Visit note: robotic lawn mower for home gardens

The customer builds garden machines for a large tool manufacturer, which sells them under its own name and reopens the price every year. They want a robotic mower that works without a buried wire, 50,000 a year. It is a middle-priced product. Bought parts should have a second source, and assembly should need little skilled work.

What they need:
- Cuts at least 180 mm wide. Cutting height is set from the phone, at least from 35 to 60 mm.
- Drives at 0.4 m/s or more and climbs wet grass at 20 degrees.
- 18 V battery, 45 W mean draw, two hours of mowing per charge.
- At most 700 mm long, 470 wide and 300 high, and at most 14 kg. One person carries it.
- Notices obstacles ahead and on both sides before touching them, and feels a touch from any direction. Goes home when it rains.
- Stones and fallen twigs mustn't wreck the cutter. Owners change worn cutting edges themselves with a simple hand tool.
- Stays outdoors all season in full sun, up to 35 °C, and is hosed down: IP56.
- IEC 60335-2-107 applies. There must be a stop control on top that anyone can hit, and the cutter must stand still within 2 s of a stop or a lift.
- It must use their existing dock, which gives 28 V at 3 A. Two sprung leaves, 28 mm apart about the centre line, press down on contact faces in the nose, 101.5 mm above the ground.

On our side: plastics and rubber moulding, sheet metal, machining, casting, welding, painting, wire forming and final assembly, in house or at regular suppliers, with electronics and harness makers nearby. We can pay for production tooling at this volume.

---

**1. Loads that the lawn sets**

I plan for 12.3 kg, or 121 N.
- Slope: at 20 degrees gravity takes 41 N. Rolling in grass, at an assumed 0.15 of the force on the ground, takes 17 N. On two wheels of 114 mm radius that is 58 × 0.114 / 2 = 3.3 N m each.
- Energy: 45 W for two hours is 90 Wh, so at least 5 Ah at 18 V. That leaves nothing for ageing, so the pack has 6 Ah, or 108 Wh, from ten cells of 3 Ah.
- Impact: 12.3 kg at 0.48 m/s carries 1.4 J.

**2. Two driven wheels behind, two casters in front**

Four driven wheels would grip better. But each gearmotor weighs 0.89 kg, and two more would bring the mower to 14.1 kg before their wheels, heavier than the casters they replace, are counted. The limit is 14. Two rear wheels also steer by their difference in speed, without a steering mechanism. The wheels stand 364 mm apart, which gives 419 mm over the caps.

**3. Swinging blades, not a bar**

A steel bar of 180 × 40 × 2 mm weighs 0.113 kg and holds 16 J at 3,000 rpm. A loose blade of 35 × 18 × 0.6 mm weighs 2.4 g, holds 0.8 J and folds back from a stone. Five of them hang on a disc of PA6-GF30, on pivots 74 mm from its axis, and cut a circle of 200 mm. Each pulls 0.0024 × 314² × 0.082 = 19 N on its shoulder screw. A 3 mm hexagon key changes them.

The motor drives the disc directly: 0.16 N m rated, 50 W at 3,000 rpm. Whenever the disc isn't allowed to run, resistors brake it without the controller.

The guard round the disc is cut away in front, so that grass reaches the blades standing. A bare opening, 20 mm high and some 190 mm wide, would let a foot in as well. So 17 upright bars stand in it, 9 mm apart and moulded with the guard. Their outer faces are 10 mm ahead of the blade circle, their inner faces 4 mm. A push of 20 N on the end of one bar bends it by about 1 mm and puts 26 MPa into it, which is close to what PP bears; a foot rests on several.

**4. Lift the cutter, not the mower**

Raising the body on its wheels would mean lifting most of its 121 N. The cutter alone weighs about 11 N. Its motor cup slides on two 8 mm stainless rods, with bushes at both ends of a 62 mm length. A Tr8 × 2 screw moves it 40 mm, from 70 down to 30 mm cutting height. The thread's lead angle is about 5 degrees, so it holds without power. The lift gives 60 N at 3 mm/s, or 13 s for the stroke.

The nut only carries the cup from below, so below the highest cut the disc can ride up over a branch. The right rod stands in slots with 0.7 mm of float each way, so the pair can't pinch.

An EPDM bellows closes the gap between cup and chassis. It displaces π × 45.75² × 40 = 263 cm³ of air, so the chassis has a high-flow membrane vent.

**5. Wheel drives**

| Item | Needed | Given |
|---|---|---|
| Wheel torque | 3.3 N m | 4.5 rated, 9 peak |
| Speed | 0.4 m/s | 40 rpm, 0.48 m/s |
| Shaft, whole weight on one wheel, 37 mm outside the bearing | 4.5 N m | 26 MPa of bending in the 12 mm steel shaft, which bears some 100 in fatigue |

A direct hub motor would have to give 3.3 N m at 40 rpm. Through a 150:1 planetary gearbox, a 42 mm motor gives 0.022 N m at 6,000 rpm, before losses. At peak torque both wheels push with 158 N, more than the mower weighs, so they slip before anything stalls. A 6001 bearing in a PA6-GF30 housing carries the wheel. The gearbox's own bearing, 19 mm behind it, takes the tilt, 4.5 / 0.019 = about 240 N, which its supplier has to confirm. A lip seal closes the shaft.

**6. One dry chassis under a loose shell**

The main boards, the wheel motors and the lift sit dry in a PC-ABS tub and lid with 4 mm walls. The battery has a bay of its own behind a gasketed hatch, and the panel's boards have a sealed housing in the shell. A 4 mm sponge cord lies in a 2.8 mm groove, squeezed by 30%, under 16 screws. The processor's 6 W leaves through a die-cast sink in the tub's floor. At an estimated 5.4 K/W the sink reaches 67 °C on a 35 °C day, and the gap pad adds 4 K. Sun and the chassis's other heat come on top, so the processor's temperature has still to be worked out against its limit.

A touch-sensitive strip would need some 2 m of sealed edge. Instead the whole ASA shell floats on four springs, and two magnets over sensors in the dry chassis report when it is pushed or lifted. Travel is 8 mm when the nose is hit. The springs reach about 43 N there and take roughly 0.17 J of the 1.4 J. The rest would take some 600 N over the 2 mm that the rubber buffers give, and nothing yet shows that they and the shell bear it. The cameras must therefore slow the mower before contact.

**7. Seeing, stopping and docking**

- Two cameras look ahead, 60 mm apart under a hood, and one looks out of each flank. A satellite antenna lies under the plastic roof, and a radio link to a reference station in the garden corrects its position. Two steel probes, 2.4 mm apart in a small cup, are bridged by rain.
- The stop button is 90 mm wide and swings on a hinge, so a press on either end works. Its magnet holds two Hall switches; a lost magnet or a broken wire means stop.
- Each caster stem drops 5 mm when the nose is lifted. Both hanging stops the disc.
- The carrying handle is 214 mm behind the blade circle.
- Nickel-plated bronze contacts lie 101.5 mm above the ground.

**8. How the pieces are made**

- Injection moulding: shell, skirt, covers, tub, lid, wheels, cutter housings and the small plastic pieces. At 50,000 a year the moulds pay. They ask for draft, even walls and hollow bosses; the axle seats need slides.
- Overmoulding: TPE tyres on PP-GF30 hubs.
- Compression moulding: bellows and keypad.
- Stamping: blades, contacts and camera bar. Blades are then hardened and ground.
- Cold heading: blade screws and rain probes.
- Turning: the aluminium disc hub. Bending: the 8 mm caster stems. Die casting: the heat sink.
- Die cutting: gaskets and battery pads.
- Sawing: guide rods. Coiling: springs. Circuit boards come from an electronics maker.
- Bought: motors, gearboxes, bearings, seals, lead screw, battery, cameras, antennas, connectors and screws. Bearings, O-rings and most screws are standard sizes with several makers.

**9. Cables**

The cutter's lead hangs in a loop for its stroke. Leads to the shell pass three sealed 12-pole sockets in the lid. They have 150 mm of spare length, so that the shell can be lifted and unplugged.

**10. Order of assembly and service**

1. Heat sink, speaker, rods and lead screw into the tub; then cutter, bridge and lift gear; bellows from below.
2. Wheel drives, casters, battery plug and drive board.
3. Lid with vision board, antennas, springs and buffers.
4. Battery from below, then hatch and wheels.
5. Shell with cameras, stop button, panel, skirt and tail cover; plug in and press onto its four ball mounts.
6. Disc hub, guard and disc with blades.

The battery comes out through a hatch with six screws, without opening the chassis.

**11. Check against the brief**

- Size: met, 633 × 419 × 269 mm of 700 × 470 × 300. Mass: met, 12.3 kg of 14. Carrying by one person: to be tested, since the only handle is at the tail.
- Cutting width: met, 200 mm for 180. Height: met, 30 to 70 mm for 35 to 60; setting it from the phone: to be tested.
- Speed: met, 0.48 m/s for 0.4. Slope: torque met, 4.5 N m for 3.3; grip of two wheels on wet grass to be tested. Even with all the weight on them it takes 58 / 114 = 0.51, which is much. Their true load has to be worked out, and raised if it falls short.
- 18 V: met. Mean draw of 45 W: to be tested. Two hours: to be tested; 108 Wh gives 2.4 h when new and still 2.0 h at 83% of its capacity. A 5 Ah pack would give exactly 2.0 h when new, with nothing in hand for ageing. The 6 Ah pack costs more, and over 100 Wh stricter transport rules apply.
- Obstacle sensing, rain and wire-free guidance: to be tested. Touch from any direction: missed at the rear wheels, which stand bare in the shell's arches. They need a cover on the shell, or drives that sense the contact.
- Stones and twigs: to be tested, also on the guard's front bars. At a low cut, a stone that passes under the skirt can press on a single bar with far more than 20 N, and bend it into the blades or break it. The bars must be made stronger before release, of PA6-GF30 or deeper toward the front. Blade change by the owner: met, one key.
- IP56, sun and 35 °C: to be tested.
- IEC 60335-2-107: to be tested, above all foot access, since the guard lets standing grass in at the front. The upright bars there must keep out a foot, a child's too, and pass the foot test without bending into the blades; they may push tall grass down before it is cut. Stopping within 2 s: to be tested; I estimate 1.5 s. Stop control: on top as asked, red, about 90 × 31 mm; its force is to be tested.
- Dock: contact spacing and height met at rest, 28 and 101.5 mm. The contacts ride on the floating shell, so docking and charging are to be tested.
- Volume: the processes suit 50,000 a year. Price: not costed.
- Second source: met for standard bearings, O-rings and screws; still to be found for motors, battery, cameras and processor. Skill needed in assembly: to be tested.

Weak spots that stay open:
- Bump travel is short and relies on the cameras. The springs alone stop the mower only from 0.17 m/s, so it must be that slow at contact or get more travel.
- The cup sinks by its weight alone against the vent, and can reach the lowest cut some seconds after its nut. A vent with more flow would cure that.
- Caster trail is only 15 mm, so that the wheels can swing round inside the skirt. If they don't follow in thick grass, smaller wheels must make room for more.
- A side load of 40 N at a caster's foot, 124 mm under its bush, puts 99 MPa into the stem. A hard kerb strike can bend it: annealed 304 yields at some 210 MPa, or 85 N. The stem must be thicker or of stronger steel.

design.py (build123d, millimetres) builds the pieces and their assembly, and ends with product, the parts list, where each made piece names the folder of its shop programs. Its other words: bodies: what moves as one, the first standing still; joins: how the copies of a body hold; joints: a tree, each at 0 in the pose drawn; stops: copies that meet at the end of a range; couples: gears, screws, belts and cables; rolls: how it runs on the floor; springs: their two ends; cables: drawn only; order: each copy with the way it comes from, and how far; show: about six seconds of the product at work; along: threaded on before the wire is fixed; yearly: how many are made in a year; spec: the ratings, loads, sizes and flows of such a product; drives: what moves each axis; tools: tool points with their payload. Part 1 of 4:

FILE: design.py
"""Robotic lawn mower: a sealed chassis on two driven wheels and two casters, a five-blade disc on a powered lift, and a floating shell with four cameras."""

import math
from bisect import bisect
from functools import cache
from itertools import accumulate

from build123d import *

# The origin lies on the ground under the rear axle, and the nose points to -x.
# Outlines are lists of corners (x, y, radius), anticlockwise; turned profiles are lists of (radius, z).

# ---- Walls and screws
WALL = 3
THIN_WALL = 2.5
CHASSIS_WALL = 4
RIB = 2
GAP = 0.3  # between covers
PRESS = 0.08  # interference of metal in plastic
CRUSH = 0.3  # of a wheel's bearing in its crush ribs, which covers the moulding's scatter and its swelling
DRAFT = 1
BOSS_DRAFT = 0.6
SHUT_OFF = 4  # lean of the edges along which the halves of a mould shut on each other
COVE, CHASSIS_COVE = THIN_WALL / 2, CHASSIS_WALL / 2  # radii of the inside corners between walls
LARGE, MEDIUM, SMALL = 4.2, 3.5, 2.9  # thread-forming screws
PILOT = {LARGE: 3.3, MEDIUM: 2.8, SMALL: 2.3}
BOSS = {LARGE: 8.6, MEDIUM: 7.2, SMALL: 6.2}
CLEAR = {LARGE: 4.6, MEDIUM: 3.9, SMALL: 3.2}
MAGNET_D, MAGNET_H, MAGNET_SEAT = 6, 3, 6.15  # N35, bonded with the north pole toward its sensor
BOARD_T = 1.6
FORWARD = Plane((0, 0, 0), x_dir=(0, 0, 1), z_dir=(-1, 0, 0))  # sketches seen from the nose: x is the height, z runs forward

# ---- Shell
SEAM_Z = 148
SIDE_LEAN = 3
PLAN = [(-453.5, 0), (-453, 45), (-451, 90), (-444, 128), (-425, 159), (-395, 176), (-360, 183), (-300, 191), (-230, 197), (-185, 199.5)]  # half outline at the seam
FLARE = [(110, -137), (140, -135), (170, -127), (200, -109), (230, -77), (275, -20)]  # z, and the x at which the flare meets the arch's band
FLANK_PATCHES = (2, 4, 6, 9, 15)  # the points of the outline at which its surfaces meet
BAND_Y, BAND_LEAN = 206, 1.5
ROOF = [  # x and z on the centre line, sweep of the row, half width and z at the shoulder crease
    (-464, 162, 26, 170, 148), (-452, 174.5, 26, 170, 162), (-439, 187, 24, 170, 173), (-431, 190, 23, 170, 177), (-417, 194, 20, 172, 180),
    (-380, 204, 14, 180, 183.5), (-353, 213, 9, 183, 186), (-328, 227, 5, 186, 188.5), (-300, 242, 2, 189, 191), (-279, 249, 0, 190, 193.5),
    (-258, 253, 0, 192, 196), (-218, 259, 0, 195, 201), (-177, 263, 0, 197, 206.5), (-136, 265, 0, 198, 211.5), (-104, 266.5, 0, 203, 215),
    (-72, 268, 0, 204, 231.5), (-40, 269, 0, 204, 245), (0, 268, 0, 203, 250), (32, 264.5, 0, 204, 246), (64, 259, 0, 204, 235),
    (90, 253.5, 0, 204, 225), (115, 247, 0, 204, 217), (140, 239, 0, 204, 212), (170, 228, 0, 204, 204)]
TAIL_PLAN = [(100, BAND_Y, 60), (150, 146, 50), (158.5, 50, 300)]
FACET_Z = (150, 250)
FACET = ([(45, 285, 20), (179, 168, 50), (186, 50, 300)], [(-10, 262, 20), (124, 145, 50), (131, 50, 300)])
SEAM = [(-480, SEAM_Z), (-257, SEAM_Z), (-234, 124), (-100, 124)]
ARCH = [(-129, 124), (-125.5, 153), (-113.5, 182), (-91.5, 208.5), (-67, 225), (-38, 237.5), (0, 242), (30, 238), (60, 225), (79, 211), (95, 197.5)]
ARCH_END = 130  # its heading at the tail, in degrees from upright
TAIL_RIM = [(104, 193.5), (122, 191.5), (190, 190.5)]
SCOOP, SCOOP_LEAN = [(-318, 188.5), (-206, 148), (-244, 128), (-318, 128)], 0.8  # the flat behind each side window
SKIRT_SCREWS = [(-439, 62, 160), (-398, 156, 162), (-268, 180, 182), (-160, 187, 196)]  # x, y, z of the joint
TAIL_SCREWS = [(130, 45), (130, 120)]
TAIL_TOP, TAIL_LUG, TAIL_STEP = 190.5, 4.2, 22
TAIL_POST, TAIL_FORK, FORK_COVE = (100, 189.8), 6, 1  # x and z at which the forks of the tail cover bear on the shell; their half width and the radius at their roots
ROOF_RIBS_X, ROOF_RIBS_Y, ROOF_RIB_H = (-298, -170, -110, -45, 100), (96, 138), 9

# ---- Skirt
SKIRT_END, SKIRT_CORNER = -129.5, 9
SKIRT_PROUD, SKIRT_LEAN = 3.8, 1.5
SKIRT_EDGE = [(-480, 144.5), (-270, 144), (-238, 105), (-100, 105)]  # lower edge of the bevel under the seam
SKIRT_BOTTOM = [(-480, 63), (-415, 58.5), (-362, 55.5), (-290, 51.5), (-100, 51.5)]
SKIRT_BEVEL = 4.5
LEDGE = 14
LIP_END, LIP_H, LIP_PROUD = -362, 12, 3
NOSE_HALF, NOSE_PROUD, NOSE_DROP = 80, 4.2, 9
PORT_HALF, PORT_Z = 32, (101, 126)  # charging port
TOWER_D = 9.5  # inside, at the top
SOCKET_X, SOCKET_SCREWS = (-451, -431), [(-445, -38.5), (-445, 38.5)]
CONTACTS = [(-439.5, -14), (-439.5, 14)]
CONTACT_T, CONTACT_W, CONTACT_R = 0.5, 12, 1.8
CONTACT_LEGS, CONTACT_BENDS = (4.5, 12.8, 4.5), (-35,)  # behind the screw, ahead of it, lead-in
TAB, TAB_REACH = (4.8, 0.5, 9), 7  # DIN 46244 blade for a push-on receptacle; from its screw

# ---- Tail cover
TAIL_ROWS = [  # z, then x and y of the front edge and of the crease, x of the corner and of the middle
    (75, 119.5, 168, 133, 158, 139, 142.5), (118, 122, 177, 136, 165, 151, 156.5), (147, 124, 179, 144, 162, 159.5, 166),
    (162, 126, 177, 131, 172, 156, 162), (TAIL_TOP - 0.4, 125, 174, 137, 160, 151, 156.5)]
TAIL_CORNER_Y = 118
TAIL_RIBS_Y, TAIL_RIBS_Z = [7.5 + 25 * k for k in range(6)], (100, 135, 172)
TAIL_RIB_DEPTHS = (9, 15.5, 15.5, 15.5, 15.5)  # at each row
HAND_NOTCH = (127.5, 72)  # x and half width to which the floor is cut back under the handle

# ---- Camera head
HOOD_TOP, EAVE_Z, EAVE_Y = 248, 221, 66
HOOD_Z = (190, 250)
HOOD = ([(-441, 30, 40), (-421, 67, 25), (-350, 67, 25), (-236, 36, 8)], [(-439, 29, 40), (-419, 66, 25), (-372, 66, 25), (-319, 14, 8)])
HOOD_RIM = [(-445, 252, 0), (-409, 219.5, 22), (-387, 218.3, 5), (-374, 183, 0)]
HOOD_SEAT, HOOD_SUNK = [(-386, 69, 2), (-356, 69, 25), (-329, 51.5, 80), (-301, 19, 8)], 1  # the shallow recess in which it stands
HOOD_SCREWS = [(-347, -28, 210), (-347, 28, 210), (-326, 0, 222)]
SPRUE_AT, SPRUE_HOLE_D = (-312, 0), 8  # under the hood, where the shell's sprue is drilled out
VISOR_Z, VISOR_LEAN = 218, 20
VISOR = [(-426, 24, 40), (-413, 59.5, 16), (-330, 62, 2)]
VISOR_BACK, VISOR_FLOOR = -387.5, 189.3
PLINTH_AT, PLINTH_SLOPE, PLINTH = (-418, 196), 16, (1.4, 2.6)  # x and z of its upper edge at the front; how far it stands out, and the height of its bevel
WELL = [(-420, 24, 40), (-407.5, 63, 16), (-361, 63, 10)]  # seat of the visor in the shell
WELL_Z = 189
LEAD_SLOT, LEAD_RISE = (-374, 22, 36), -370  # x, length and width, which pass a lid's plug; x at which the leads come up
LENS_D, LENS_Z, BASELINE = 14, 214, 60
LENS_X = -421.5
CAMERA_DEPTH, CAMERA_PLATE, CAMERA_SCREWS = 17, (42, 22, 2), [(-17, 0), (17, 0)]  # M12 x 0.5 lens on a board camera
BAR, BAR_WINDOW = (104, 26, 1.5), (16, 12)
LAMP_X, LAMP_D, LAMP_SCREWS = -409, 10, 24

# ---- Side windows: x along the flank and y up, from the lens
POD_AT, POD_TURN = (-329, 193.5, 166), 7.5
POD = [(-32, -35, 10), (45.5, -35, 10), (45, -20, 20), (27, 23, 11), (-23, 19.5, 11), (-31.5, -19, 20)]
POD_FACE = [(-29, -32, 8), (42.5, -32, 7), (42, -20, 14), (25.5, 13.5, 9), (-21.5, 13, 9), (-28.5, -19, 14)]
POD_BEVEL, POD_DEPTH = 6, 20
SILL = [(-32, -35, 10), (45.5, -35, 10), (46, 0, 0), (-32.5, 0, 0)]  # the notch in the skirt has upright sides

# ---- Control panel and stop button
PANEL = (-17, 38, 55, 10)  # from x, to x, half width, corner radius
STOP = (46, 78, 45, 8)
PANEL_BOX = (-22, 82, 60, 12)
PANEL_FLOOR, PANEL_SPLIT, PANEL_DECK = 223.5, 238.5, 241.5
PANEL_SCREWS = [(x, side * y) for x, y in ((-4, 67), (62, 67), (89, 25)) for side in (-1, 1)]
STOP_AT, STOP_FOOT, COLLAR_Z = (62, 0), 232.4, 250.5
STOP_PIVOT, STOP_SWING = (12, COLLAR_Z - THIN_WALL), 4  # x and z of the button's hinge, and the degrees by which it is pressed
STOP_PIN_D, STOP_PIN_PLAY = 4, 0.3
CRADLE, CRADLE_Y, CRADLE_TOP = (9.4, 2.8, 0.5), 58, 249.5  # the pins lie in cradles on both sides of the panel's crown, which ribs of the shell shut
STOP_YOKE, STOP_ARM_TOP = (45, 74), 256.5  # from x, to x; the arms' greatest height
STOP_BRACES = [((x0, side * 19), (x1, side * 41)) for x0, x1 in ((48, 75.5), (75.5, 48)) for side in (-1, 1)]  # crossed ribs that keep the cap from twisting
STOP_PADS, STOP_PAD_ROOM = [((50, y), (74, y)) for y in (-44.5, 44.5)], 0.8  # they lie so far under the pressed button, and take a blow on one of its ends
STOP_LEAD = 0.5  # the stem rests so far behind the middle of its well, and the cap's back is set in as far, since both swing
STOP_STEM_AT = (STOP_AT[0] + STOP_LEAD, 0)
KEYS, KEY_D, KEY_TOP = [(22, y) for y in (-30, -10, 10, 30)], 11, 266.5
KEY_SCREWS = [(KEYS[0][0] + x, 0) for x in (-8.5, 8.5)]  # between the middle keys, so that the board presses the mat onto every key's sealing ring
PANEL_BOARD_Z, PANEL_BOARD_SCREWS = 250, [(x, y) for x in (-9, 30) for y in (-45, 45)] + KEY_SCREWS
DISPLAY, DISPLAY_MODULE, DISPLAY_AT = (-9, 7, 22, 2), (12, 38, 10), (-1, 0)
PROBES, PROBE_D, PROBE_L, PROBE_HEAD, PROBE_SEAT = [(-2, 34), (6, 34)], 3, 10, (5.6, 1.6), 265.5
RAIN_CUP = (16, 8, 3.9, (2, 34))  # holds the drop that bridges the 2.4 between the heads
FINGER, FINGER_T = (4.5, 2.5, 4.4), 0.15  # spring contact under each probe: length, width, free height
WINDOW_Z, WINDOW_T = 266.3, 1.6
STOP_STEM_D, STOP_GUIDE_D, STOP_WELL_D = 8.2, 14.6, 12.6
STOP_BORE_D, STOP_WELL_Z = 10.2, 226.9  # the stem swings clear of the well's wall, and lands on its floor
STOP_SPRING, STOP_SPRING_Z = (0.9, 17), 253  # wire, outside; its upper seat
PANEL_GROMMET, GROMMET_D, PANEL_LEAD_D = (25, 20), 14, 4
GASKET_T, SQUEEZED = 3, 2  # closed-cell sponge, between solid spacers
PANEL_RIM = PANEL_SPLIT - SQUEEZED

# ---- Bump mounts
BUMP = (-4, 8)  # free travel forward and aft, and 5.7 to each side; the buffers then give 2 more
FRONT_DECK, REAR_DECK, DOME_Z = 178, 190, 243
POSTS = [(x, y, z) for x, z in ((-298, FRONT_DECK), (55, REAR_DECK)) for y in (-96, 96)]
POST_SPRING = (2.2, 18, 22)  # wire, outside, fitted length; the four take 43 N at the aft stop, and the shell slides 1.6 on a slope of 24 degrees
SPIGOT_R = POST_SPRING[1] / 2 - POST_SPRING[0] + 0.2  # the end coils open by 0.4 and grip with about 110 N
BALL_D, BALL_H, STUD_H = 13, 32, 11  # the ball's centre over the deck, and under the shell's boss
FEELERS, FEELER_D, FEELER_Z = [(-228, 0), (-88, 0)], 13, 246.5
BUFFERS = [(x, side * y, z) for x, y, z in ((-376, 92, FRONT_DECK), (-84, 58, DOME_Z)) for side in (-1, 1)]  # wide apart, so that they also limit the shell's yaw and keep the tail cover 2.5 off the tyres
BUFFER, BUFFER_RING_Z = (13, 21, 10), 3.5  # bore, outside and height of the rubber; the shell's ring round it ends so far over the deck

# ---- Rear wheels: z outward from the middle of the tyre
AXLE_Z, WHEEL_Y = 114, 182
TYRE_R, RIM_R, TYRE_Z = 104.5, 99, (-22, 20)
LUGS = 22
RING_R, RING_Z = (66, 93), 25
RING_SCREWS, RING_SCREW_R = 4, 79
WEB_Z = (9, 12.5)
SPOKES = 8
HEX_AF, HEX_Z = 10, -18
CAP_FACE = [(0, 27.5), (25, 27.5), (29.5, 16), (41.5, 22.5), (65.7, 20.5)]
ARM_HALF, ARM_END, ARM_H = 21.5, 64.5, 2
BEAD = 0.4  # snap beads
GATE_ROOM = 0.6  # for the vestige of a gate

# ---- Casters
CASTER_X, CASTER_Y, TRAIL = -363, 90, 15  # a wheel swung forward clears the skirt by 13, and by 3 with the buffers squeezed
SWIVEL_X = CASTER_X - TRAIL
CASTER_R, CASTER_HALF, CASTER_EDGE = 51, 20, 12
CASTER_CAP_R, CASTER_RECESS_Z = 20, 12
STEM_D, STEM_BEND, STEM_RUN_Z, STEM_TOP, STEM_TAP = 8, 12, 109, 155, 12
SPACER, CASTER_BEARING = 6, (8, 22, 7)  # 608
CASTER_DROP = 5
THRUST_COLLAR = (8.1, 16, 1.6)  # bears on the lower bush's flange: 0.2 MPa at rest, 3 MPa in a knock of 400 N
CASTER_POST_R = 31

# ---- Chassis
TUB = [(-408, 118, 38), (-350, 118, 30), (-320, 140, 30), (-165, 140, 30), (-125, 118, 30), (90, 118, 25)]  # half outline at the rim
RIM_Z, FLANGE_W, FLANGE_H, TUB_DRAFT, LID_DRAFT = 156, 8, 6, 1.5, 3
NOSE_Z, BELLY_Z, SUMP_Z = 124, 106, 74
TUB_FLOOR = [(-440, NOSE_Z, 0), (-312, NOSE_Z, 8), (-296, BELLY_Z, 8), (-82, BELLY_Z, 8), (-64, SUMP_Z, 8), (120, SUMP_Z, 0)]
LID_ROOF = [(104, 151, 0), (70, REAR_DECK, 8), (-130, REAR_DECK, 8), (-150, FRONT_DECK, 8), (-440, FRONT_DECK, 0)]
DOME, DOME_PLAN, DOME_FOOT = [(-4, 169, 0), (-63, DOME_Z, 10), (-248, DOME_Z, 10), (-290, 217, 0)], (-282, 10, 90, 25), 170
GROOVE, SEAL = (0.6, 5.4, 2.8), (1, 5, 4)  # from, to (outside the wall), depth or height
LID_SCREWS = [(-420.5, 80), (-362, 130.5), (-300, 152.5), (-240, 152.5), (-180, 152.5), (-68, 130.5), (62, 130.5), (102.5, 50)]
FLOOR_RIBS = [((-300, 45), (-262, 45)), ((-300, 100), (-84, 100)), ((-200, 69), (-200, 137)), ((-255, 42), (-255, 137)), ((-132, 16), (-84, 16))]
CABLE_POSTS = [(x, y) for x in (-255, -200) for y in (100, 116)]
HANDLE_X, HANDLE_Z, HANDLE_HALF = (114, 126), (80, 102), 50  # a bar behind the tub, 214 from the blades
CHEEK_T, CHEEK_TOP = 4.6, 108.5  # the webs that carry it, and x at which they end on the rim
BULKHEADS, BULKHEAD_D = [(-325, -80, FRONT_DECK), (-325, 80, FRONT_DECK), (28, 92, REAR_DECK)], 16
PLUG_LEADS = [{"side": (1, -3, 3), "eye": (-3, 1, 3), "left contact": (3, 1, 2.2), "right contact": (0.5, 3.5, 2.2)},  # x, y and diameter of the leads in each plug
              {"side": (1, 3, 3), "eye": (-3, -1, 3), "lamp": (2, -2.5, 2)}, {"panel": (0, 0, PANEL_LEAD_D)}]
VENT, VENT_D = (28, -92, REAR_DECK), 12
FACE_CORD, FACE_GLAND = 1.5, (2.1, 1.15)  # O-rings under sockets and vent; width and depth of their glands
SPEAKER, SPEAKER_D = (-337, 68), 36
ANTENNA, GROUND_PLANE, PATCH, ANTENNA_SCREWS = (-212, 50.5), (60, 60, 4), (36, 36, 7), [(x, y) for x in (-25, 25) for y in (-25, 25)]
STRIPS = {"Radio": (-222, -52, DOME_Z), "Mobile": (-240, -114, FRONT_DECK), "Base link": (-240, 114, FRONT_DECK)}  # self-adhesive antennas under the lid
SHORT_STRIP, LONG_STRIP = (40, 8, 1), (80, 16, 1)
BUSH_D, BUSH_L, BUSH_FLANGE = 10, 10, (15, 1)  # flanged plain bearings for 8 mm, one in each end of a bore
CASTER_TOWER_D, CASTER_TOWER_Z, CASTER_BOSS_Z, CASTER_SENSOR_Z = 17, 149, 146, 162.7
CASTER_PINS_MEET, SENSOR_CAP_ROOF = (NOSE_Z + CASTER_TOWER_Z) / 2, 1.8
RING_MAGNET = (4.3, 12, 3)  # 44 mT at the sensors on the ground, 16 mT when lifted
TOWER_SEAL, TOWER_SEAL_Z = (16.5, 1.5), 147.4
SEAL_LEAD, SEAL_LEAD_ANGLE = 1.2, 18  # lead-in for the O-ring on the tower and in its cap, ISO 3601-2

# ---- Battery
BATTERY, BATTERY_AT, BATTERY_Z = (44, 100, 72), (52, 0), 77  # ten 18650 cells of 3 Ah
BAY_TOP, BAY_HOLE, BAY_HOLE_D, BATTERY_SOCKET = 152, (62, 0), 14, (13, 7)
BATTERY_KEY = 5  # the flat that clocks the connector in the tub and in the pack
HATCH, HATCH_SCREWS = (69, 140, 8), [(side * x, y) for x, y in ((16, -62), (30, 0), (16, 62)) for side in (-1, 1)]
BATTERY_PAD, BATTERY_PADS = (28, 34, 4), [(52, -29), (52, 29)]

# ---- Wheel drives
SEAT_Y, SEAT_D, SEAT_SCREWS = 130, 65, [(x, y) for x in (-36, 36) for y in (-22, 22)]
GEAR_RATIO, GEARBOX_D, GEARBOX_L, WHEEL_MOTOR_L = 150, 42, 58, 50
GEARBOX_FLANGE, GEARBOX_PILOT, GEARBOX_SCREW_R = (56, 4), 22, 24.3
WHEEL_BEARING, WHEEL_BEARING_Z, NOSE_L = (12, 28, 8), 11, 27  # 6001
WHEEL_SEAL, WHEEL_SEAL_Z, SEAL_OVERSIZE = (12, 30, 7), 19.5, 0.3  # DIN 3760

# ---- Cutter, at 70 mm cutting height
DISC_X, CUT_Z, STROKE = -200, 70, 40
CUTTER_WELL_D, CUTTER_WELL_Z, CUTTER_HOLE_D = 132, 140, 80
CUP_R, CUP_Z = (36, 37.5), (101, 220)
SLEEVE_Z, ARM_Z, ARM_SPREAD = 158, 193, 32  # the guide sleeves and the ribs that carry them reach down so far; degrees to each rib's root
CUTTER_MOTOR, CUTTER_SCREW_R, CUTTER_PILOT, CUTTER_SHAFT_D = (50, 62), 18, 14, 8
GUARD_R, GUARD_Z, GUARD_HOLE_R, GUARD_SCREW_R = 111, (63, 99.5), 23, 29.8
GUARD_BARS = (17, 7, 4, 104)  # number, degrees from one to the next, thickness, and the radius of their inner faces
BELLOWS_R, BELLOWS_T, FOLDS = (39.5, 52), 1, 6  # 2.5 N at full stretch, against the cutter's 11 N
FOLD_Z, FOLD_PITCH, SPACER_WALL = 103.6, 2.9, 1
SEAL_BEAD_R, SEAL_BEAD_W, SEAL_BEAD_OVER = (34, 54.5), 1.4, 0.3  # on the cup and on the tub; each stands over its flange's gap by this share
FLANGE_ROOM = 0.5  # over each flange of the bellows, into which its bead spreads
CLAMP_R, CLAMP_SCREW_R, CLAMP_Z = (53.5, 63.5), 58.2, (135, 138)
CLAMP_RIB, CLAMP_RIB_T = 8, 1.6  # a rim that keeps the ring flat between its screws
HUB_Z, HUB_D, HUB_BORE = (79, 82, 88, 98), (16, 44, 28), (24, 3)  # pilot, flange, body; the labyrinth's recess
HUB_SCREW_R, SET_SCREW_Z, SHAFT_FLAT = 17, 91.5, 3.5
DISC_R, DISC_Z = 88, 71.6
BLADES, PIVOT_R = 5, 74
BLADE, BLADE_HOLES, BLADE_HOLE_D, BLADE_BEVEL = (35, 18, 0.6), 16, 5.8, 20
SHOULDER_D, BLADE_HEAD, BLADE_SOCKET, BLADE_THREAD = 5.5, (9.4, 2.6), (3, 2), 6  # M4 shoulder screw
INSERT_HOLE_D, INSERT_L, INSERT_HEAD, INSERT_MOUTH = 5.6, 8.2, (8, 0.8), 0.9  # M4 heat-set insert; its head lies on top of the disc

# ---- Lift, from the disc's axis
RODS, ROD_D, ROD_Z = [(54, -62), (54, 62)], 8, (BELLY_Z + CHASSIS_WALL, 230)
ROD_ROOM = 0.8  # over each rod, so that the bridge seats on its legs
ROD_FLOAT = 0.7  # the right rod stands in slots and finds its own distance from the left one, so far each way
LEGS, LEG_Z = [(75, -40), (75, 40)], 165
BRIDGE, BRIDGE_Z = [(24, 42, 6), (44, 72, 8), (66, 72, 8), (86, 48, 10), (98, 14, 10)], (224, 227.5)
LEAD_X, LEAD_PITCH, JOURNAL_D, LEAD_BEARING = 53, 2, 6, (6, 19, 6)  # Tr8 x 2, 626
LEAD_FOOT = CUTTER_WELL_Z + CHASSIS_WALL + 0.5
NUT_AF, NUT_H, NUT_WAY_Z = 16, 24, 166  # a square nut, keyed at every height by a channel that hangs from the bridge; it lands on the bearing 1.5 under the lowest cut
TONGUE = (15, 4)  # width and thickness; by it the cup rests on the nut
MODULE, PINION_TEETH, GEAR_TEETH, GEAR_Z = 1, 17, 39, (231, 235.4)
GEAR_PRESS = 0.18  # the acetal gear on the screw
LIFT_MOTOR_X = LEAD_X + MODULE * (PINION_TEETH + GEAR_TEETH) / 2
LIFT_MOTOR, LIFT_MOTOR_SCREWS, LIFT_SHAFT_D = (25, 62), [(0, -8.5), (0, 8.5)], 4
HOME, HOME_BOARD_Z = (45, -32), 230.5

# ---- Boards: length, width, corner radius
DRIVE_BOARD, DRIVE_BOARD_AT = (116, 144, 4), (-12, 0, 165)
DRIVE_SCREWS = [(-50, -64), (-50, 64), (50, -44), (50, 44)]
DRIVE_PLUGS = {"battery": (58, 0), "left motor": (8, -72), "right motor": (8, 72), "charge": (-20, -72), "left caster": (-36, -72), "right caster": (-36, 72), "panel": (40, 72),
               "cutter": (-58, -46), "home": (-58, -26), "lift": (-58, -9), "rear bump": (-58, 9), "front bump": (-58, 25), "vision": (-58, 44)}
PEG_D, PEG_INSET, PEGS = 3, 5.3, {"battery": [0], "charge": [0], **dict.fromkeys(("left motor", "right motor", "cutter"), [-2.4, 2.4])}  # Micro-Fit 3.0 sockets
VISION_BOARD, VISION_BOARD_AT = (96, 112, 4), (-348, 0, 166)
VISION_SCREWS = [(x, y) for x in (-42, 42) for y in (-50, 50)]
VISION_PLUGS = {"drive": (48, -30), "antenna": (48, -8), "speaker": (48, 25), "left side": (24, 56), "left eye": (2, 56), "right side": (24, -56), "right eye": (2, -56), "lamp": (-18, -56)}
PROCESSOR, PROCESSOR_AT = (23, 23, 2), (-12, 0)
SINK_AT = (VISION_BOARD_AT[0] + PROCESSOR_AT[0], 0)  # the sink lies under the nose, in the open air: 5.4 K/W, so 68 C at 6 W on a day of 35 C
FINS, FIN_PITCH, FIN_T, FIN_Z = 8, 11.2, 2.8, 106
SINK, SINK_T, SINK_SCREWS = (84, 84, 6), 3.5, [(x, side * 2 * FIN_PITCH) for x in (-24, 24) for side in (-1, 1)]
PEDESTAL_D, SINK_SEAL = 34.6, (35, 2)  # it rises through the tub's floor to the processor
GAP_PAD_T, GAP_PAD_FITTED = 3, 2.3
PEDESTAL_Z = VISION_BOARD_AT[2] - BOARD_T - PROCESSOR[2] - GAP_PAD_FITTED
RADIO_PLUGS = {"Radio": (-28.3, 38), "Mobile": (24, 38.2), "Base link": (-30, -37.5)}
HALL_BOARD, HALL_SCREWS, HALL_DROP = (38, 16, 2), [(-14, 0), (14, 0)], 231.5
STOP_BOARD, STOP_BOARD_HOLE_D, STOP_SENSOR_R = (38, 30, 2), STOP_WELL_D + 0.6, 8.9
PANEL_BOARD, STOP_PLUG = (48, 98, 4), (KEYS[0][0], 0)
LAMP_BOARD, LAMP_LEAD = (32, 18, 2), 5


# ======== Sketches and features that many pieces share

def tan(degrees):
    return math.tan(math.radians(degrees))


def polar(radius, count, start=0):
    return [(radius * math.cos(a), radius * math.sin(a)) for a in (math.radians(start + 360 * k / count) for k in range(count))]


def both_sides(places):
    return [(p[0], side * p[1], *p[2:]) for p in places for side in (-1, 1)]


def symmetric(half):
    """The whole outline from its +y half, which runs from front to rear."""
    return [(x, -y, *r) for x, y, *r in half] + [c for c in half[::-1] if c[1]]


def oblong(x0, x1, half, radius):
    return symmetric([(x0, half, radius), (x1, half, radius)])


def centred(length, width, radius=0, at=(0, 0)):
    return [(x + at[0], y + at[1], r) for x, y, r in oblong(-length / 2, length / 2, width / 2, radius)]


def about(centre, places):
    return [(centre[0] + p[0], centre[1] + p[1], *p[2:]) for p in places]


def hexagon(across_flats, start=0):
    return polar(across_flats / math.sqrt(3), 6, start)


def grown(points, by):
    """The corners of an outline whose sides are moved outward."""
    out = []
    for a, b, c in zip(points[-1:] + points[:-1], points, points[1:] + points[:1]):
        u, v = (Vector(q[1] - p[1], p[0] - q[0]).normalized() for p, q in ((a, b), (b, c)))
        shift = (u + v) * (by / (1 + u.dot(v)))
        radius = b[2] if len(b) > 2 else 0
        out.append((b[0] + shift.X, b[1] + shift.Y, radius and max(radius + math.copysign(1, u.cross(v).Z) * by, 0.3)))
    return out


def outline(corners, z=0, grow=0, plane=Plane.XY):
    """A sketch of straight sides and rounded corners."""
    corners = grown(corners, grow)
    points, bends = [Vector(x, y, z) for x, y, _ in corners], []
    for k, (here, (_, _, radius)) in enumerate(zip(points, corners)):
        u, v = (points[k - 1] - here).normalized(), (points[(k + 1) % len(points)] - here).normalized()
        half = math.radians(u.get_angle(v)) / 2
        reach = radius / math.tan(half)
        bends.append((here + u * reach, here + (u + v).normalized() * (radius / math.sin(half) - radius), here + v * reach) if radius else (here,))
    edges = []
    for bend, after in zip(bends, bends[1:] + bends[:1]):
        if len(bend) > 1:
            edges.append(Edge.make_three_point_arc(*bend))
        edges.append(Edge.make_line(bend[-1], after[0]))
    return plane * Face(Wire(edges))


def drafted(corners, z0, z1, draft=0, grow=0, plane=Plane.XY):
    if draft < 0:
        z0, z1, draft, grow = z1, z0, -draft, grow - abs(z1 - z0) * tan(draft)
    sketch, way = outline(corners, z0, grow, plane), plane.z_dir * (z1 - z0)
    sketch = sketch if sketch.normal_at().dot(way) > 0 else -sketch
    return Solid.extrude_taper(sketch, way, draft) if draft else Solid.extrude(sketch, way)


def pad(corners, z0, z1, draft=0, grow=0, mode=Mode.ADD, plane=Plane.XY):
    """An extrusion from z0 to z1 that narrows by its draft on the way."""
    return add(drafted(corners, z0, z1, draft, grow, plane), mode=mode)


def across(corners, half=300, grow=0, mode=Mode.ADD):
    """A side profile of (x, z, radius), extruded across the mower."""
    return pad(corners, -half, half, 0, grow, mode, Plane.XZ)


def turned(profile, places=((0, 0),), mode=Mode.ADD, plane=Plane.XY):
    """A revolved profile at each place."""
    solid = Solid.revolve(outline(profile, plane=Plane.XZ), 360, Axis.Z)
    return add([plane * Pos(*place) * solid for place in places], mode=mode)


def pins(places, z0, z1, d, draft=0, mode=Mode.ADD, plane=Plane.XY):
    """Round posts or holes, d across at z0, that narrow by their draft toward z1."""
    return turned([(0, z0), (d / 2, z0), (d / 2 - abs(z1 - z0) * tan(draft), z1), (0, z1)], places, mode, plane)


def holes(places, z0, z1, d, draft=0, plane=Plane.XY):
    return pins(places, z0, z1, d, draft, Mode.SUBTRACT, plane)


def tube(bore, outside, z0, z1, places=((0, 0),), draft=0, mode=Mode.ADD, plane=Plane.XY):
    """A ring whose wall thins by its draft toward z1."""
    lean = abs(z1 - z0) * tan(draft)
    return turned([(bore / 2, z0), (outside / 2, z0), (outside / 2 - lean, z1), (bore / 2 + lean, z1)], places, mode, plane)


def bosses(places, mouth, root, size, mode=Mode.ADD, plane=Plane.XY):
    return pins(places, mouth, root, BOSS[size], -BOSS_DRAFT, mode, plane)


def pilots(places, mouth, floor, size, plane=Plane.XY, mode=Mode.SUBTRACT):
    """Cored holes for thread-forming screws, with a lead-in."""
    r, lead = PILOT[size] / 2, math.copysign(0.5, floor - mouth)
    return turned([(0, mouth - lead), (r + 0.8, mouth - lead), (r, mouth + lead), (r - abs(floor - mouth) * tan(0.55), floor), (0, floor)], places, mode, plane)


def seats(places, mouth, floor, d, plane=Plane.XY, mode=Mode.SUBTRACT, bite=PRESS):
    """Drafted bores with a lead-in and six straight crush ribs, which grip a part d across."""
    r, lead = d / 2, math.copysign(0.6, floor - mouth)
    wide = r + 0.1 + abs(floor - mouth) * tan(BOSS_DRAFT)
    bore = Solid.revolve(outline([(0, mouth - lead), (wide + 0.6, mouth - lead), (wide, mouth + lead), (r + 0.1, floor), (0, floor)], plane=Plane.XZ), 360, Axis.Z)
    rib = Solid.revolve(outline([(r + 1, mouth + lead), (r - bite / 2, mouth + 2.5 * lead), (r - bite / 2, floor + lead), (r + 1, floor + lead)], plane=Plane.XZ), math.degrees(1 / r), Axis.Z)
    bore = bore.cut(*(Rot(0, 0, 10 + 60 * k) * rib for k in range(6)))
    return add([plane * Pos(*place) * bore for place in places], mode=mode)


def ribs(lines, root, tip, thick=RIB, mode=Mode.ADD, plane=Plane.XY):
    """Drafted ribs, each between two points."""
    solids = []
    for a, b in lines:
        a, b = Vector(*a), Vector(*b)
        side = Vector(a.Y - b.Y, b.X - a.X).normalized() * (thick / 2)
        solids.append(drafted([(p.X, p.Y) for p in (a - side, b - side, b + side, a + side)], root, tip, BOSS_DRAFT, 0, plane))
    return add(solids, mode=mode)


def flatted(d, flat, z0, z1, mode=Mode.ADD, at=(0, 0)):
    """A round with one flat toward +x."""
    with BuildSketch(Plane((*at, z0))) as section:
        Circle(d / 2)
        split(bisect_by=Plane.YZ.offset(flat), keep=Keep.BOTTOM)
    return extrude(section.sketch, amount=z1 - z0, mode=mode)


def flange_root(part, z):
    """The edges at which walls stand on the flat face at z."""
    face = part.faces().filter_by(Plane.XY).filter_by_position(Axis.Z, z - 0.1, z + 0.1).sort_by(SortBy.AREA)[-1]
    return ShapeList(edge for wire in face.inner_wires() for edge in wire.edges())


def creases(body):
    """The edges at which the faces of a body meet at an angle."""
    normals = {}
    for face in body.faces():
        for edge in face.edges():
            normals.setdefault(edge, []).append(face.normal_at(edge @ 0.5))
    return ShapeList(edge for edge, ways in normals.items() if ways[0].get_angle(ways[-1]) > 20)


def faired(rows, x):
    """The row at x, on curves that pass through the given rows and never overshoot them."""
    k = min(max(bisect([r[0] for r in rows], x) - 1, 0), len(rows) - 2)
    rate = lambda i: [(v - u) / (rows[i + 1][0] - rows[i][0]) for u, v in zip(rows[i], rows[i + 1])]
    slope = lambda i: [2 * p * q / (p + q) if p * q > 0 else 0 for p, q in zip(rate(max(i - 1, 0)), rate(min(i, len(rows) - 2)))]
    h = rows[k + 1][0] - rows[k][0]
    t = (x - rows[k][0]) / h
    return [(1 + 2 * t) * (1 - t) ** 2 * a + t * (1 - t) ** 2 * h * p + t * t * (3 - 2 * t) * b + t * t * (t - 1) * h * q for a, b, p, q in zip(rows[k], rows[k + 1], slope(k), slope(k + 1))]


def level(line, x, blend=5):
    """The height of a broken line at x, its corners blended."""
    z = line[0][1]
    for (x0, z0), (x1, z1) in zip(line, line[1:]):
        ramp = lambda u: max(u, 0) if abs(u) >= blend else (u + blend) ** 2 / (4 * blend)
        z += (z1 - z0) / (x1 - x0) * (ramp(x - x0) - ramp(x - x1))
    return z


def ease(value, start, end):
    t = min(max((value - start) / (end - start), 0), 1)
    return t * t * (3 - 2 * t)


# ======== The outer bodies

def roof_point(x, t):
    """The roof on the row at x; t runs from 0 on the centre line to 1 on the shoulder crease."""
    _, crown, sweep, half, crease = faired(ROOF, x)
    return Vector(x + sweep * abs(t) ** 3, half * t, crown - (crown - crease) * (0.3 * t**2 + 0.7 * abs(t) ** 4.5))


def roof_z(x, y):
    row = x
    for _ in range(6):
        point = roof_point(row, y / faired(ROOF, row)[3])
        row += x - point.X
    return point.Z


@cache
def roof(inset=0):
    """All that lies under the roof."""
    def point(x, t):
        normal = (roof_point(x + 2, t) - roof_point(x - 2, t)).cross(roof_point(x, t + 0.01) - roof_point(x, t - 0.01)).normalized()
        return roof_point(x, t) - normal * inset
    stations = [*range(ROOF[0][0], -420, 4), *range(-420, ROOF[-1][0], 8)]
    skin = Face.make_surface_from_array_of_points([[point(x, 1.1 * math.sin(k / 10) / math.sin(1.2)) for k in range(-12, 13)] for x in stations], tol=0.05, min_deg=3)
    return Solid.extrude(skin, (0, 0, -190))


def flank_outline(z, flare_x):
    lean, band = (z - SEAM_Z) * tan(SIDE_LEAN), BAND_Y - (z - SEAM_Z) * tan(BAND_LEAN)
    side = PLAN[-1][1] + 1
    rear = [(flare_x - 30, side), (flare_x - 15, side + 1.5), (flare_x, band + lean), (flare_x + 20, band + lean + 8), (flare_x + 70, band + lean + 16), (190, band + lean + 16), (260, 130), (270, 0)]
    return grown(symmetric(PLAN + rear), -lean)


@cache
def flanks(inset=0):
    """Nose and sides, with the flare ahead of each wheel."""
    first = flank_outline(*FLARE[2])
    count = len(first)
    steps = [math.dist(a, b) for a, b in zip(first, first[1:] + first[:1])]
    joints = [*FLANK_PATCHES, *(count - k for k in FLANK_PATCHES[::-1]), count + FLANK_PATCHES[0]]

    def section(z, flare_x):
        points = [Vector(x, y, z) for x, y, _ in grown(flank_outline(z, flare_x), -inset)] * 2
        rate = lambda k: (points[k + 1] - points[k]) / steps[k % count]
        tangent = lambda k: (rate(k - 1) * steps[k % count] + rate(k) * steps[(k - 1) % count]) / (steps[k % count] + steps[(k - 1) % count])
        return Wire([Edge.make_spline(points[a:b + 1], [tangent(a), tangent(b)], parameters=[0, *accumulate((steps * 2)[a:b])], scale=False) for a, b in zip(joints, joints[1:])])
    return Solid.make_loft([section(*row) for row in FLARE])


@cache
def shell_body(inset=0):
    """The shell as one solid, or the room inside it."""
    low = FLARE[0][0] + 3 - inset / 2
    with BuildPart() as body:
        add(flanks(inset))
        add(roof(inset), mode=Mode.INTERSECT)
        pad(symmetric([(-500, BAND_Y, 0), *TAIL_PLAN]), low, 274, BAND_LEAN, (SEAM_Z - low) * tan(BAND_LEAN) - inset, Mode.INTERSECT)
        rings = [[(x + (x - u) * k, y + (y - v) * k, r) for (x, y, r), (u, v, _) in zip(*FACET)] for k in (0.5, -1.3)]
        heights = [FACET_Z[0] + (FACET_Z[0] - FACET_Z[1]) * k for k in (0.5, -1.3)]
        loft([outline(symmetric([(-520, ring[0][1], 0), *ring]), z, -1.13 * inset) for ring, z in zip(rings, heights)], ruled=True, mode=Mode.INTERSECT)
    return body.part


@cache
def under_rim(lift=0):
    """All that lies under the shell's rim: seam, wheel arch and tail."""
    with BuildPart() as room:
        with BuildSketch(Plane.XZ):
            with BuildLine():
                FilletPolyline([(x, z + lift) for x, z in SEAM[:-1]] + [(ARCH[0][0] - lift, ARCH[0][1] + lift)], radius=12)
                middle = Vector(0, AXLE_Z)
                arch = Spline([(ARCH[0][0] - lift, ARCH[0][1] + lift)] + [Vector(p) + (Vector(p) - middle).normalized() * lift for p in ARCH[1:]],
                              tangents=[Vector(0, 1).rotate(Axis.Z, -heading) for heading in (SHUT_OFF, ARCH_END)])
                tail = [(x, z + lift) for x, z in TAIL_RIM]
                TangentArc(arch @ 1, tail[0], tangent=arch % 1)
                Polyline(*tail, (tail[-1][0], 20), (SEAM[0][0], 20), (SEAM[0][0], SEAM_Z + lift))
            make_face()
        extrude(amount=300, both=True)
    return room.part


def pod_plane(side):
    """The face of the left (-1) or right (1) window: z outward, y up."""
    a = math.radians(POD_TURN)
    return Plane((POD_AT[0], side * POD_AT[1], POD_AT[2]), x_dir=(-side * math.cos(a), -math.sin(a), 0), z_dir=(-math.sin(a), side * math.cos(a), 0))


def handed(corners, side):
    return corners if side < 0 else [(-x, y, r) for x, y, r in corners[::-1]]


def pod_notches(grow, mode=Mode.SUBTRACT, z0=-POD_DEPTH - 14, z1=12, corners=POD):
    for side in (-1, 1):
        pad(handed(corners, side), z0, z1, 0, grow, mode, pod_plane(side))


def visor_well(grow):
    with BuildPart(mode=Mode.PRIVATE) as well:
        pad(symmetric(WELL), WELL_Z - grow, 230, -DRAFT, grow)
        fillet(well.faces().sort_by(Axis.Z)[0].edges(), COVE + grow / 2)
    return well.part


def shell_hollows(grow, mode):
    """The visor's well and the seats of the hood, which are sunk into the roof."""
    add(visor_well(grow), mode=mode)
    pins(HOOD_SCREWS, -grow, 25, BOSS[LARGE] + 1 + 2 * grow, -DRAFT, mode)


def scoop(side):
    """The steeper flat behind a side window, which runs out in a crease."""
    (x0, z0), (x1, z1), _, (_, low) = SCOOP
    sections = []
    for k in range(5):
        x, z = x0 + (x1 - x0) * k / 4, z0 + (z1 - z0) * k / 4
        y = flanks().find_intersection_points(Axis((x, 300, z), (0, -1, 0)))[0][0].Y
        face = [(y + (z - h) * tan(SCOOP_LEAN), h) for h in (low - 2, z + 6)]
        sections.append(Wire.make_polygon([(x, side * u, h) for u, h in face + [(y + 8, z + 6), (y + 8, low - 2)]]))
    with BuildPart(mode=Mode.PRIVATE) as cut:
        add(Solid.make_loft(sections))
        across([(x0 - 1, z0 + 10), (x0 - 1, low), SCOOP[2], (x1 - 1, z1 - 1), (x1 - 1, z0 + 10)], mode=Mode.INTERSECT)
    return cut.part


def roof_ribs():
    """A grid of ribs that follow the roof and tie the bosses of the ball studs."""
    lines = [((x, -ROOF_RIBS_Y[-1] - 8), (x, ROOF_RIBS_Y[-1] + 8)) for x in ROOF_RIBS_X] + [((ROOF_RIBS_X[0] - 8, y), (ROOF_RIBS_X[-1] + 8, y)) for _, y in both_sides([(0, y) for y in ROOF_RIBS_Y])]
    with BuildPart() as grid:
        for a, b in lines:
            a, b = Vector(*a), Vector(*b)
            stations = [a + (b - a) * (k / 12) for k in range(13)]
            edge = [((p - a).length, roof_z(p.X, p.Y) - WALL - ROOF_RIB_H) for p in stations]
            with BuildPart():
                ribs([(a, b)], 272, 205, 2.4)
                pad([*edge, (edge[-1][0], 280), (0, 280)], -3, 3, mode=Mode.INTERSECT, plane=Plane(a, x_dir=b - a, z_dir=(b - a).cross(Vector(0, 0, 1))))
    return grid.part


def tail_posts(mode):
    """T-shaped ribs ahead of the tail's bosses."""
    post, foot = TAIL_POST
    for x, y in both_sides(TAIL_SCREWS):
        ribs([((post, y - TAIL_FORK - 1.5), (post, y + TAIL_FORK + 1.5))], 255, foot, WALL, mode)
        ribs([((post, y), (x, y))], 255, TAIL_TOP + 4, WALL, mode)


def buffer_rings(mode):
    """The rings that stand round the lid's buffers; their centres lie ahead of the pegs."""
    fore, aft = BUMP
    bore = BUFFER[1] + aft - fore
    tube(bore, bore + 3.6, BUFFER_RING_Z, 32, [(x - (fore + aft) / 2, y, z) for x, y, z in BUFFERS], -BOSS_DRAFT, mode)


def stop_keepers(mode):
    """The ribs that keep the stop button's pins in their cradles."""
    x, z = STOP_PIVOT
    ribs([((x - STOP_PIN_D, y), (x + STOP_PIN_D, y)) for y in (-CRADLE_Y, CRADLE_Y)], 275, z + (STOP_PIN_D + STOP_PIN_PLAY) / 2, 2.2, mode)


def hood_recess():
    with BuildPart(mode=Mode.PRIVATE) as recess:
        pad(symmetric(HOOD_SEAT), 198, 246, -DRAFT)
        add(roof(HOOD_SUNK), mode=Mode.SUBTRACT)
    return recess.part

@cache
def make_shell():
    tail_screws = both_sides(TAIL_SCREWS)
    studs = [(x, y, z + BALL_H + STUD_H) for x, y, z in POSTS]
    well = visor_well(WALL)
    with BuildPart() as room:
        add(shell_body(WALL))
        fillet(creases(room.part).filter_by_position(Axis.Z, SEAM[-1][1], 280), WALL / 2)
        shell_hollows(WALL, Mode.SUBTRACT)
        fillet(creases(room.part).filter_by(lambda edge: edge.distance_to(well) < 0.01 and edge.center().Z > WELL_Z - WALL), WALL / 2)
        add(roof_ribs(), mode=Mode.SUBTRACT)
        bosses(both_sides(SKIRT_SCREWS) + studs, 0, 48, LARGE, Mode.SUBTRACT)
        bosses(tail_screws, TAIL_TOP, 250, LARGE, Mode.SUBTRACT)
        tail_posts(Mode.SUBTRACT)
        bosses(PANEL_SCREWS, PANEL_DECK, 275, MEDIUM, Mode.SUBTRACT)
        pins(FEELERS, FEELER_Z, 275, FEELER_D, -BOSS_DRAFT, Mode.SUBTRACT)
        buffer_rings(Mode.SUBTRACT)
        pad(oblong(*STOP), COLLAR_Z, 270, -DRAFT, RIB, Mode.SUBTRACT)
        stop_keepers(Mode.SUBTRACT)
    with BuildPart() as shell:
        add(shell_body())
        shell_hollows(0, Mode.SUBTRACT)
        add([hood_recess(), *(scoop(side) for side in (-1, 1))], mode=Mode.SUBTRACT)
        add(room.part, mode=Mode.SUBTRACT)
        with BuildPart(mode=Mode.SUBTRACT):
            add(under_rim())
            bosses(tail_screws, TAIL_TOP, 200, LARGE, Mode.SUBTRACT)
            bosses(PANEL_SCREWS[:2], PANEL_DECK, 250, MEDIUM, Mode.SUBTRACT)
            tail_posts(Mode.SUBTRACT)
        with BuildPart(mode=Mode.SUBTRACT):
            pod_notches(GAP, Mode.ADD)
            pad(oblong(*PANEL), 255, 275)
            pad(oblong(*STOP), COLLAR_Z - 1, 270, BOSS_DRAFT, 0.1)
            pad(centred(*LEAD_SLOT[1:], 4, (LEAD_SLOT[0], 0)), WELL_Z - 5, WELL_Z + 1)
            pins(HOOD_SCREWS, -5, 1, CLEAR[LARGE])
            pins([SPRUE_AT], HOOD_SCREWS[-1][2], HOOD_TOP, SPRUE_HOLE_D)
            for x, y, z in both_sides(SKIRT_SCREWS) + studs:
                pilots([(x, y)], z, roof_z(x, y) - WALL - 1 - 2 * (abs(y) > 150), LARGE, mode=Mode.ADD)
            pins(tail_screws, TAIL_TOP - 1, TAIL_TOP + TAIL_STEP, LARGE + 1.4, BOSS_DRAFT)
            for x, y in tail_screws:
                pilots([(x, y)], TAIL_TOP + TAIL_STEP, shell_body(WALL).find_intersection_points(Axis((x, y, 300), (0, 0, -1)))[0][0].Z, LARGE, mode=Mode.ADD)
            for x, y in PANEL_SCREWS:
                pilots([(x, y)], PANEL_DECK, roof_z(x, y) - WALL, MEDIUM, mode=Mode.ADD)
            for x, y in FEELERS:
                top = roof_z(x, y) - WALL - 0.5
                turned([(0, FEELER_Z - 1), (MAGNET_SEAT / 2, FEELER_Z - 1), (MAGNET_SEAT / 2, FEELER_Z + MAGNET_H), (2.6, FEELER_Z + MAGNET_H), (2.4, top), (0, top)], [(x, y)])
    return shell.part


@cache
def skirt_stations():
    """Points of the seam and their outward normals, from the left end round the nose to the right end."""
    half = PLAN + [(-150, PLAN[-1][1] + 2), (SKIRT_END, PLAN[-1][1] + 2.5)]
    seam = Edge.make_spline([(x, -y) for x, y in half[::-1]] + half[1:])
    steps = [0, 0.6, 2, 4, 6.5, 9, 13, 19, *range(27, 95, 12), *range(96, 152, 4), *range(156, 220, 12), *range(224, 252, 3), *range(256, 365, 11), *range(368, 396, 3), *range(402, 455, 15)]
    shares = [s / seam.length for s in steps]
    return [(seam @ u, (seam % u).cross(Vector(0, 0, -1))) for u in shares + [0.5] + [1 - u for u in shares[::-1]]]


def skirt_section(point):
    """The skirt's outer and inner face at a point of the seam, as (offset, z) from the top down."""
    x, y = point.X, abs(point.Y)
    top, edge = level(SEAM, x) - GAP, level(SKIRT_EDGE, x)
    past = max(x - SKIRT_END + SKIRT_CORNER, 0)
    bottom = level(SKIRT_BOTTOM, x, 20) + SKIRT_CORNER - math.sqrt(SKIRT_CORNER**2 - 0.93 * past**2)
    lip, nose = ease(x, LIP_END + 4, LIP_END - 4), NOSE_PROUD * ease(y, NOSE_HALF + 8, NOSE_HALF - 8)
    seam = (SEAM_Z - top) * tan(SIDE_LEAN) + GAP
    face = lambda z: seam + SKIRT_PROUD + (edge - z) * tan(SKIRT_LEAN + (SHUT_OFF - SKIRT_LEAN) * past / SKIRT_CORNER) - 0.28 * past
    lip_z, foot = bottom + SKIRT_BEVEL + 1.5 + (LIP_H - SKIRT_BEVEL - 1.5) * lip, max(nose + 2.5 * lip, LIP_PROUD * lip)
    outer = [(seam + 4 * ease(x, -158, -132), top), (face(edge), edge), (face(edge - NOSE_DROP), edge - NOSE_DROP), (face(edge - NOSE_DROP - 2) + nose, edge - NOSE_DROP - 2),
             (face(lip_z + 2) + nose, lip_z + 2), (face(lip_z) + foot, lip_z), (face(bottom + SKIRT_BEVEL) + foot, bottom + SKIRT_BEVEL - 2.5 * lip)]
    outer[0] = (min(outer[0][0], outer[1][0] - 0.8), top)
    inner = [(outer[0][0] - 1.5 - (top - edge) / 14, top - WALL), *((offset - WALL, z - drop) for (offset, z), drop in zip(outer[1:-1], (1.2, 1.8, 1.8, 1, 1))), (outer[-1][0] - WALL, bottom)]
    return outer + [(outer[-1][0] - 1.4, bottom)], inner


def along_skirt(section):
    """A solid that runs round the skirt; section gives its corners (offset, z) at a point of the seam."""
    stations = skirt_stations()
    run = [0, *accumulate((b - a).length for (a, _), (b, _) in zip(stations, stations[1:]))]
    rows = [[point + normal * offset + Vector(0, 0, z) for offset, z in section(point)] for point, normal in stations]
    lines = [Edge.make_spline(list(line), parameters=run) for line in zip(*rows)]
    faces = [Face.make_surface_from_curves(a, b) for a, b in zip(lines, lines[1:] + lines[:1])]
    return Solid(Shell(faces + [Face(Wire.make_polygon(row)) for row in (rows[0], rows[-1])])).fix()


def skirt_towers(grow, mode):
    """The hollow towers that reach up to the shell's bosses."""
    for x, y, z in SKIRT_SCREWS:
        pins(both_sides([(x, y)]), z - WALL + grow * WALL / RIB, level(SEAM, x) - GAP - (WALL - 0.4 if grow else 6), TOWER_D + 2 * grow, -BOSS_DRAFT, mode)


def window_sill(side):
    """The shelf on which a side window is bonded."""
    plane, seam = pod_plane(side), SEAM_Z - POD_AT[2]
    with BuildPart() as sill:
        pad(handed(SILL, side), -POD_DEPTH, -3.6, 0, GAP + THIN_WALL, plane=plane)
        pad([(-50, -3), (seam - 7, -3), (seam - 1.6, -8.5), (seam - 1.6, -30), (-50, -30)][::-1], -70, 70, mode=Mode.INTERSECT, plane=Plane(plane.origin, x_dir=plane.y_dir, z_dir=plane.x_dir))
    return sill.part


@cache
def make_skirt():
    def section(point):
        outer, inner = skirt_section(point)
        return outer + inner[::-1] + [(-LEDGE, inner[0][1]), (-LEDGE + 0.1, outer[0][1])]
    with BuildPart() as skirt:
        add(along_skirt(section))
        nose, ahead = skirt_stations()[len(skirt_stations()) // 2]
        offset, z = skirt_section(nose)[1][0]
        fillet(skirt.edges().sort_by_distance(nose + ahead * offset + Vector(0, 0, z))[0], WALL / 2)  # under the ledge
        with BuildPart():
            add([window_sill(side) for side in (-1, 1)])
            skirt_towers(RIB, Mode.ADD)
        with BuildPart(mode=Mode.SUBTRACT):
            pod_notches(GAP, Mode.ADD, corners=SILL)
            skirt_towers(0, Mode.ADD)
            pins(both_sides(SKIRT_SCREWS), -4, 1, CLEAR[LARGE])
            pins(SOCKET_SCREWS, SEAM_Z - 5, SEAM_Z + 1, CLEAR[MEDIUM])
            pad(oblong(*PORT_Z, PORT_HALF, 4), 457, 470, -3, plane=FORWARD)
    return skirt.part


def tail_body(inset=0):
    """The tail cover as one solid, or the room inside it, which is open to the front."""
    sections = []
    for k, (z, front, wide, crease, narrow, corner, middle) in enumerate(TAIL_ROWS):
        z += inset * ((k == 0) - (k == len(TAIL_ROWS) - 1))
        half = [(front - 6, wide + 2), (crease, narrow), (corner, TAIL_CORNER_Y), (middle, 45)]
        points = [Vector(x, y, z) for x, y, _ in grown(symmetric([(100, wide + 3), *half]), -inset)]
        rise = tan(DRAFT) * ((k == 0) - (k == len(TAIL_ROWS) - 1))
        points = [p + Vector(0, 0, (p.X - front) * rise) for p in points]
        sections.append(Wire([Edge.make_line(points[7], points[8]), Edge.make_line(points[8], points[9]), Edge.make_line(points[9], points[0]), Edge.make_line(points[0], points[1]),
                              Edge.make_line(points[1], points[2]), Edge.make_spline(points[2:8], parameters=[0, 1.3, 3, 5, 6.7, 8])]))
    return Solid.make_loft(sections, True)


def before_tail(shift=0):
    """The side profile of what lies ahead of the tail cover's rim."""
    rim = [(front + shift, z) for z, front, *_ in TAIL_ROWS]
    return [(60, 40), (rim[0][0], 40), *rim, (rim[-1][0], 230), (60, 230)]


def tail_slots(mode):
    """Slots for the screws, under them notches that let the driver in and water out, and the notch for the hand."""
    floor, (back, half) = TAIL_ROWS[0][0], HAND_NOTCH
    pad(symmetric([(110, half + 4, 0), (back, half, 6)]), floor - 2, floor + 6, mode=mode)
    for r, z0, z1 in ((CLEAR[LARGE] / 2, TAIL_TOP - 6, TAIL_TOP + 1), (4.6, floor - 2, floor + 6)):
        mouth = r + (TAIL_SCREWS[0][0] + r - 110) * tan(SHUT_OFF)
        add([drafted([(110, y - mouth), (x + r, y - r, r - 0.1), (x + r, y + r, r - 0.1), (110, y + mouth)], z0, z1) for x, y in both_sides(TAIL_SCREWS)], mode=mode)


def tail_lugs(z, thick, width, rear, lean):
    """Slabs under the screws; the face at z and the sides have draft along x."""
    front = TAIL_ROWS[-1][1] - 15
    section = lambda x, at, y: outline(centred(abs(thick), width - 2 * lean * (x - at) * tan(DRAFT), 0, (z - (x - at) * tan(BOSS_DRAFT) + thick / 2, y)), -x, plane=FORWARD).outer_wire()
    return [Solid.make_loft([section(x, at - 2 * lean, y) for x in (front, at + rear)], True) for at, y in both_sides(TAIL_SCREWS)]


def tail_forks():
    """Gussets on both sides of each screw, which reach forward under the shell's posts and take a knock on the cover."""
    (post, foot), rim = TAIL_POST, TAIL_ROWS[-1][1]
    stations = [(post - 3, foot - 3 * tan(BOSS_DRAFT), 6), (rim, foot + (rim - post) * tan(BOSS_DRAFT), 18), (165, foot - 2, 32)]
    section = lambda x, top, deep, y: outline(centred(deep, 1.8 + 2 * (x - post) * tan(BOSS_DRAFT), 0, (top - deep / 2, y)), -x, plane=FORWARD).outer_wire()
    with BuildPart(mode=Mode.PRIVATE) as forks:
        add([Solid.make_loft([section(*station, y + way * TAIL_FORK) for station in stations], True) for _, y in both_sides(TAIL_SCREWS) for way in (-1, 1)])
        add(tail_body(WALL / 2) + drafted(oblong(post - 10, rim + 10, 140, 0), 150, TAIL_TOP + 1), mode=Mode.INTERSECT)
    return forks.part


@cache
def make_tail_cover():
    forks = tail_forks()
    with BuildPart() as room:
        add(tail_body(WALL))
        fillet([edge for face in (room.faces().sort_by(Axis.Z)[k] for k in (0, -1)) for edge in face.edges()], WALL / 2)
        add(forks, mode=Mode.SUBTRACT)
        roots = room.edges(Select.NEW).filter_by_position(Axis.X, TAIL_POST[0] + 5, 200).filter_by_position(Axis.Z, TAIL_ROWS[-2][0], TAIL_TOP)
        fillet(roots.filter_by(lambda edge: abs(edge.center().Y) < TAIL_SCREWS[-1][1] + TAIL_FORK), FORK_COVE)
        add(tail_lugs(TAIL_TOP - TAIL_LUG, TAIL_LUG, 12.5, 35, -1), mode=Mode.SUBTRACT)
        with BuildPart(mode=Mode.SUBTRACT):
            ribs([((60, y), (TAIL_TOP - 22, y)) for _, y in both_sides([(0, y) for y in TAIL_RIBS_Y])], -170, -125, 2.4, plane=FORWARD)
            ribs([((z, -185), (z, 185)) for z in TAIL_RIBS_Z], -170, -125, 2.4, plane=FORWARD)
            across([(middle - deep, z) for (z, *_, middle), deep in zip(TAIL_ROWS, TAIL_RIB_DEPTHS)] + [(100, TAIL_TOP), (100, TAIL_ROWS[0][0])], mode=Mode.SUBTRACT)
    with BuildPart() as cover:
        add(tail_body())
        add(room.part, mode=Mode.SUBTRACT)
        add(tail_lugs(TAIL_TOP, -2, 11, 5, 1))
        across(before_tail(), mode=Mode.SUBTRACT)
        with BuildPart():
            add(forks)
            across(before_tail(), mode=Mode.INTERSECT)
        tail_slots(Mode.SUBTRACT)
    return cover.part


def hood_arch(inset=0, rise=0):
    """All that lies under the hood's arched top; it may rise toward the rear for draft."""
    def section(x, lift):
        points = []
        for k in range(-8, 9):
            t = 1.15 * k / 8
            normal = Vector(0, (HOOD_TOP - EAVE_Z) * 2.6 * math.copysign(abs(t) ** 1.6, t) / EAVE_Y, 1).normalized()
            points.append(Vector(x, EAVE_Y * t, HOOD_TOP + lift - (HOOD_TOP - EAVE_Z) * abs(t) ** 2.6) - normal * inset)
        feet = [Vector(x, p.Y, 170) for p in (points[-1], points[0])]
        return Wire([Edge.make_spline(points), *(Edge.make_line(a, b) for a, b in zip([points[-1], *feet], [*feet, points[0]]))])
    return Solid.make_loft([section(x, (x - VISOR_BACK) * tan(rise)) for x in (-450, -220)], True)


def hood_body(inset=0):
    with BuildPart() as body:
        loft([outline(symmetric(half), z - 0.6 * inset, -0.9 * inset) for half, z in zip(HOOD, HOOD_Z)], ruled=True)
        add(hood_arch(inset), mode=Mode.INTERSECT)
    return body.part


def before_hood(lift=0):
    """The side profile of what lies under the eaves."""
    return grown([(-470, 150, 0), (HOOD_RIM[-1][0], 150, 0), *HOOD_RIM[::-1], (-470, HOOD_RIM[0][1], 0)], lift)


@cache
def make_hood():
    with BuildPart() as hood:
        add(hood_body())
        with BuildPart(mode=Mode.SUBTRACT) as room:
            add(hood_body(THIN_WALL))
            fillet(creases(room.part).filter_by_position(Axis.Z, HOOD_Z[0], HOOD_TOP), COVE)
        across(before_hood(), mode=Mode.SUBTRACT)
        add(roof(HOOD_SUNK).moved(Pos(0, 0, 0.2)), mode=Mode.SUBTRACT)
        with BuildPart():
            bosses(HOOD_SCREWS, 0, 40, LARGE)
            add(hood_arch(THIN_WALL / 2), mode=Mode.INTERSECT)
        for x, y, z in HOOD_SCREWS:
            pilots([(x, y)], z, HOOD_TOP - 6, LARGE)
    return hood.part


def leaning(z):
    """How far the visor lies behind its outline at height z."""
    return (VISOR_Z - z) * tan(VISOR_LEAN)
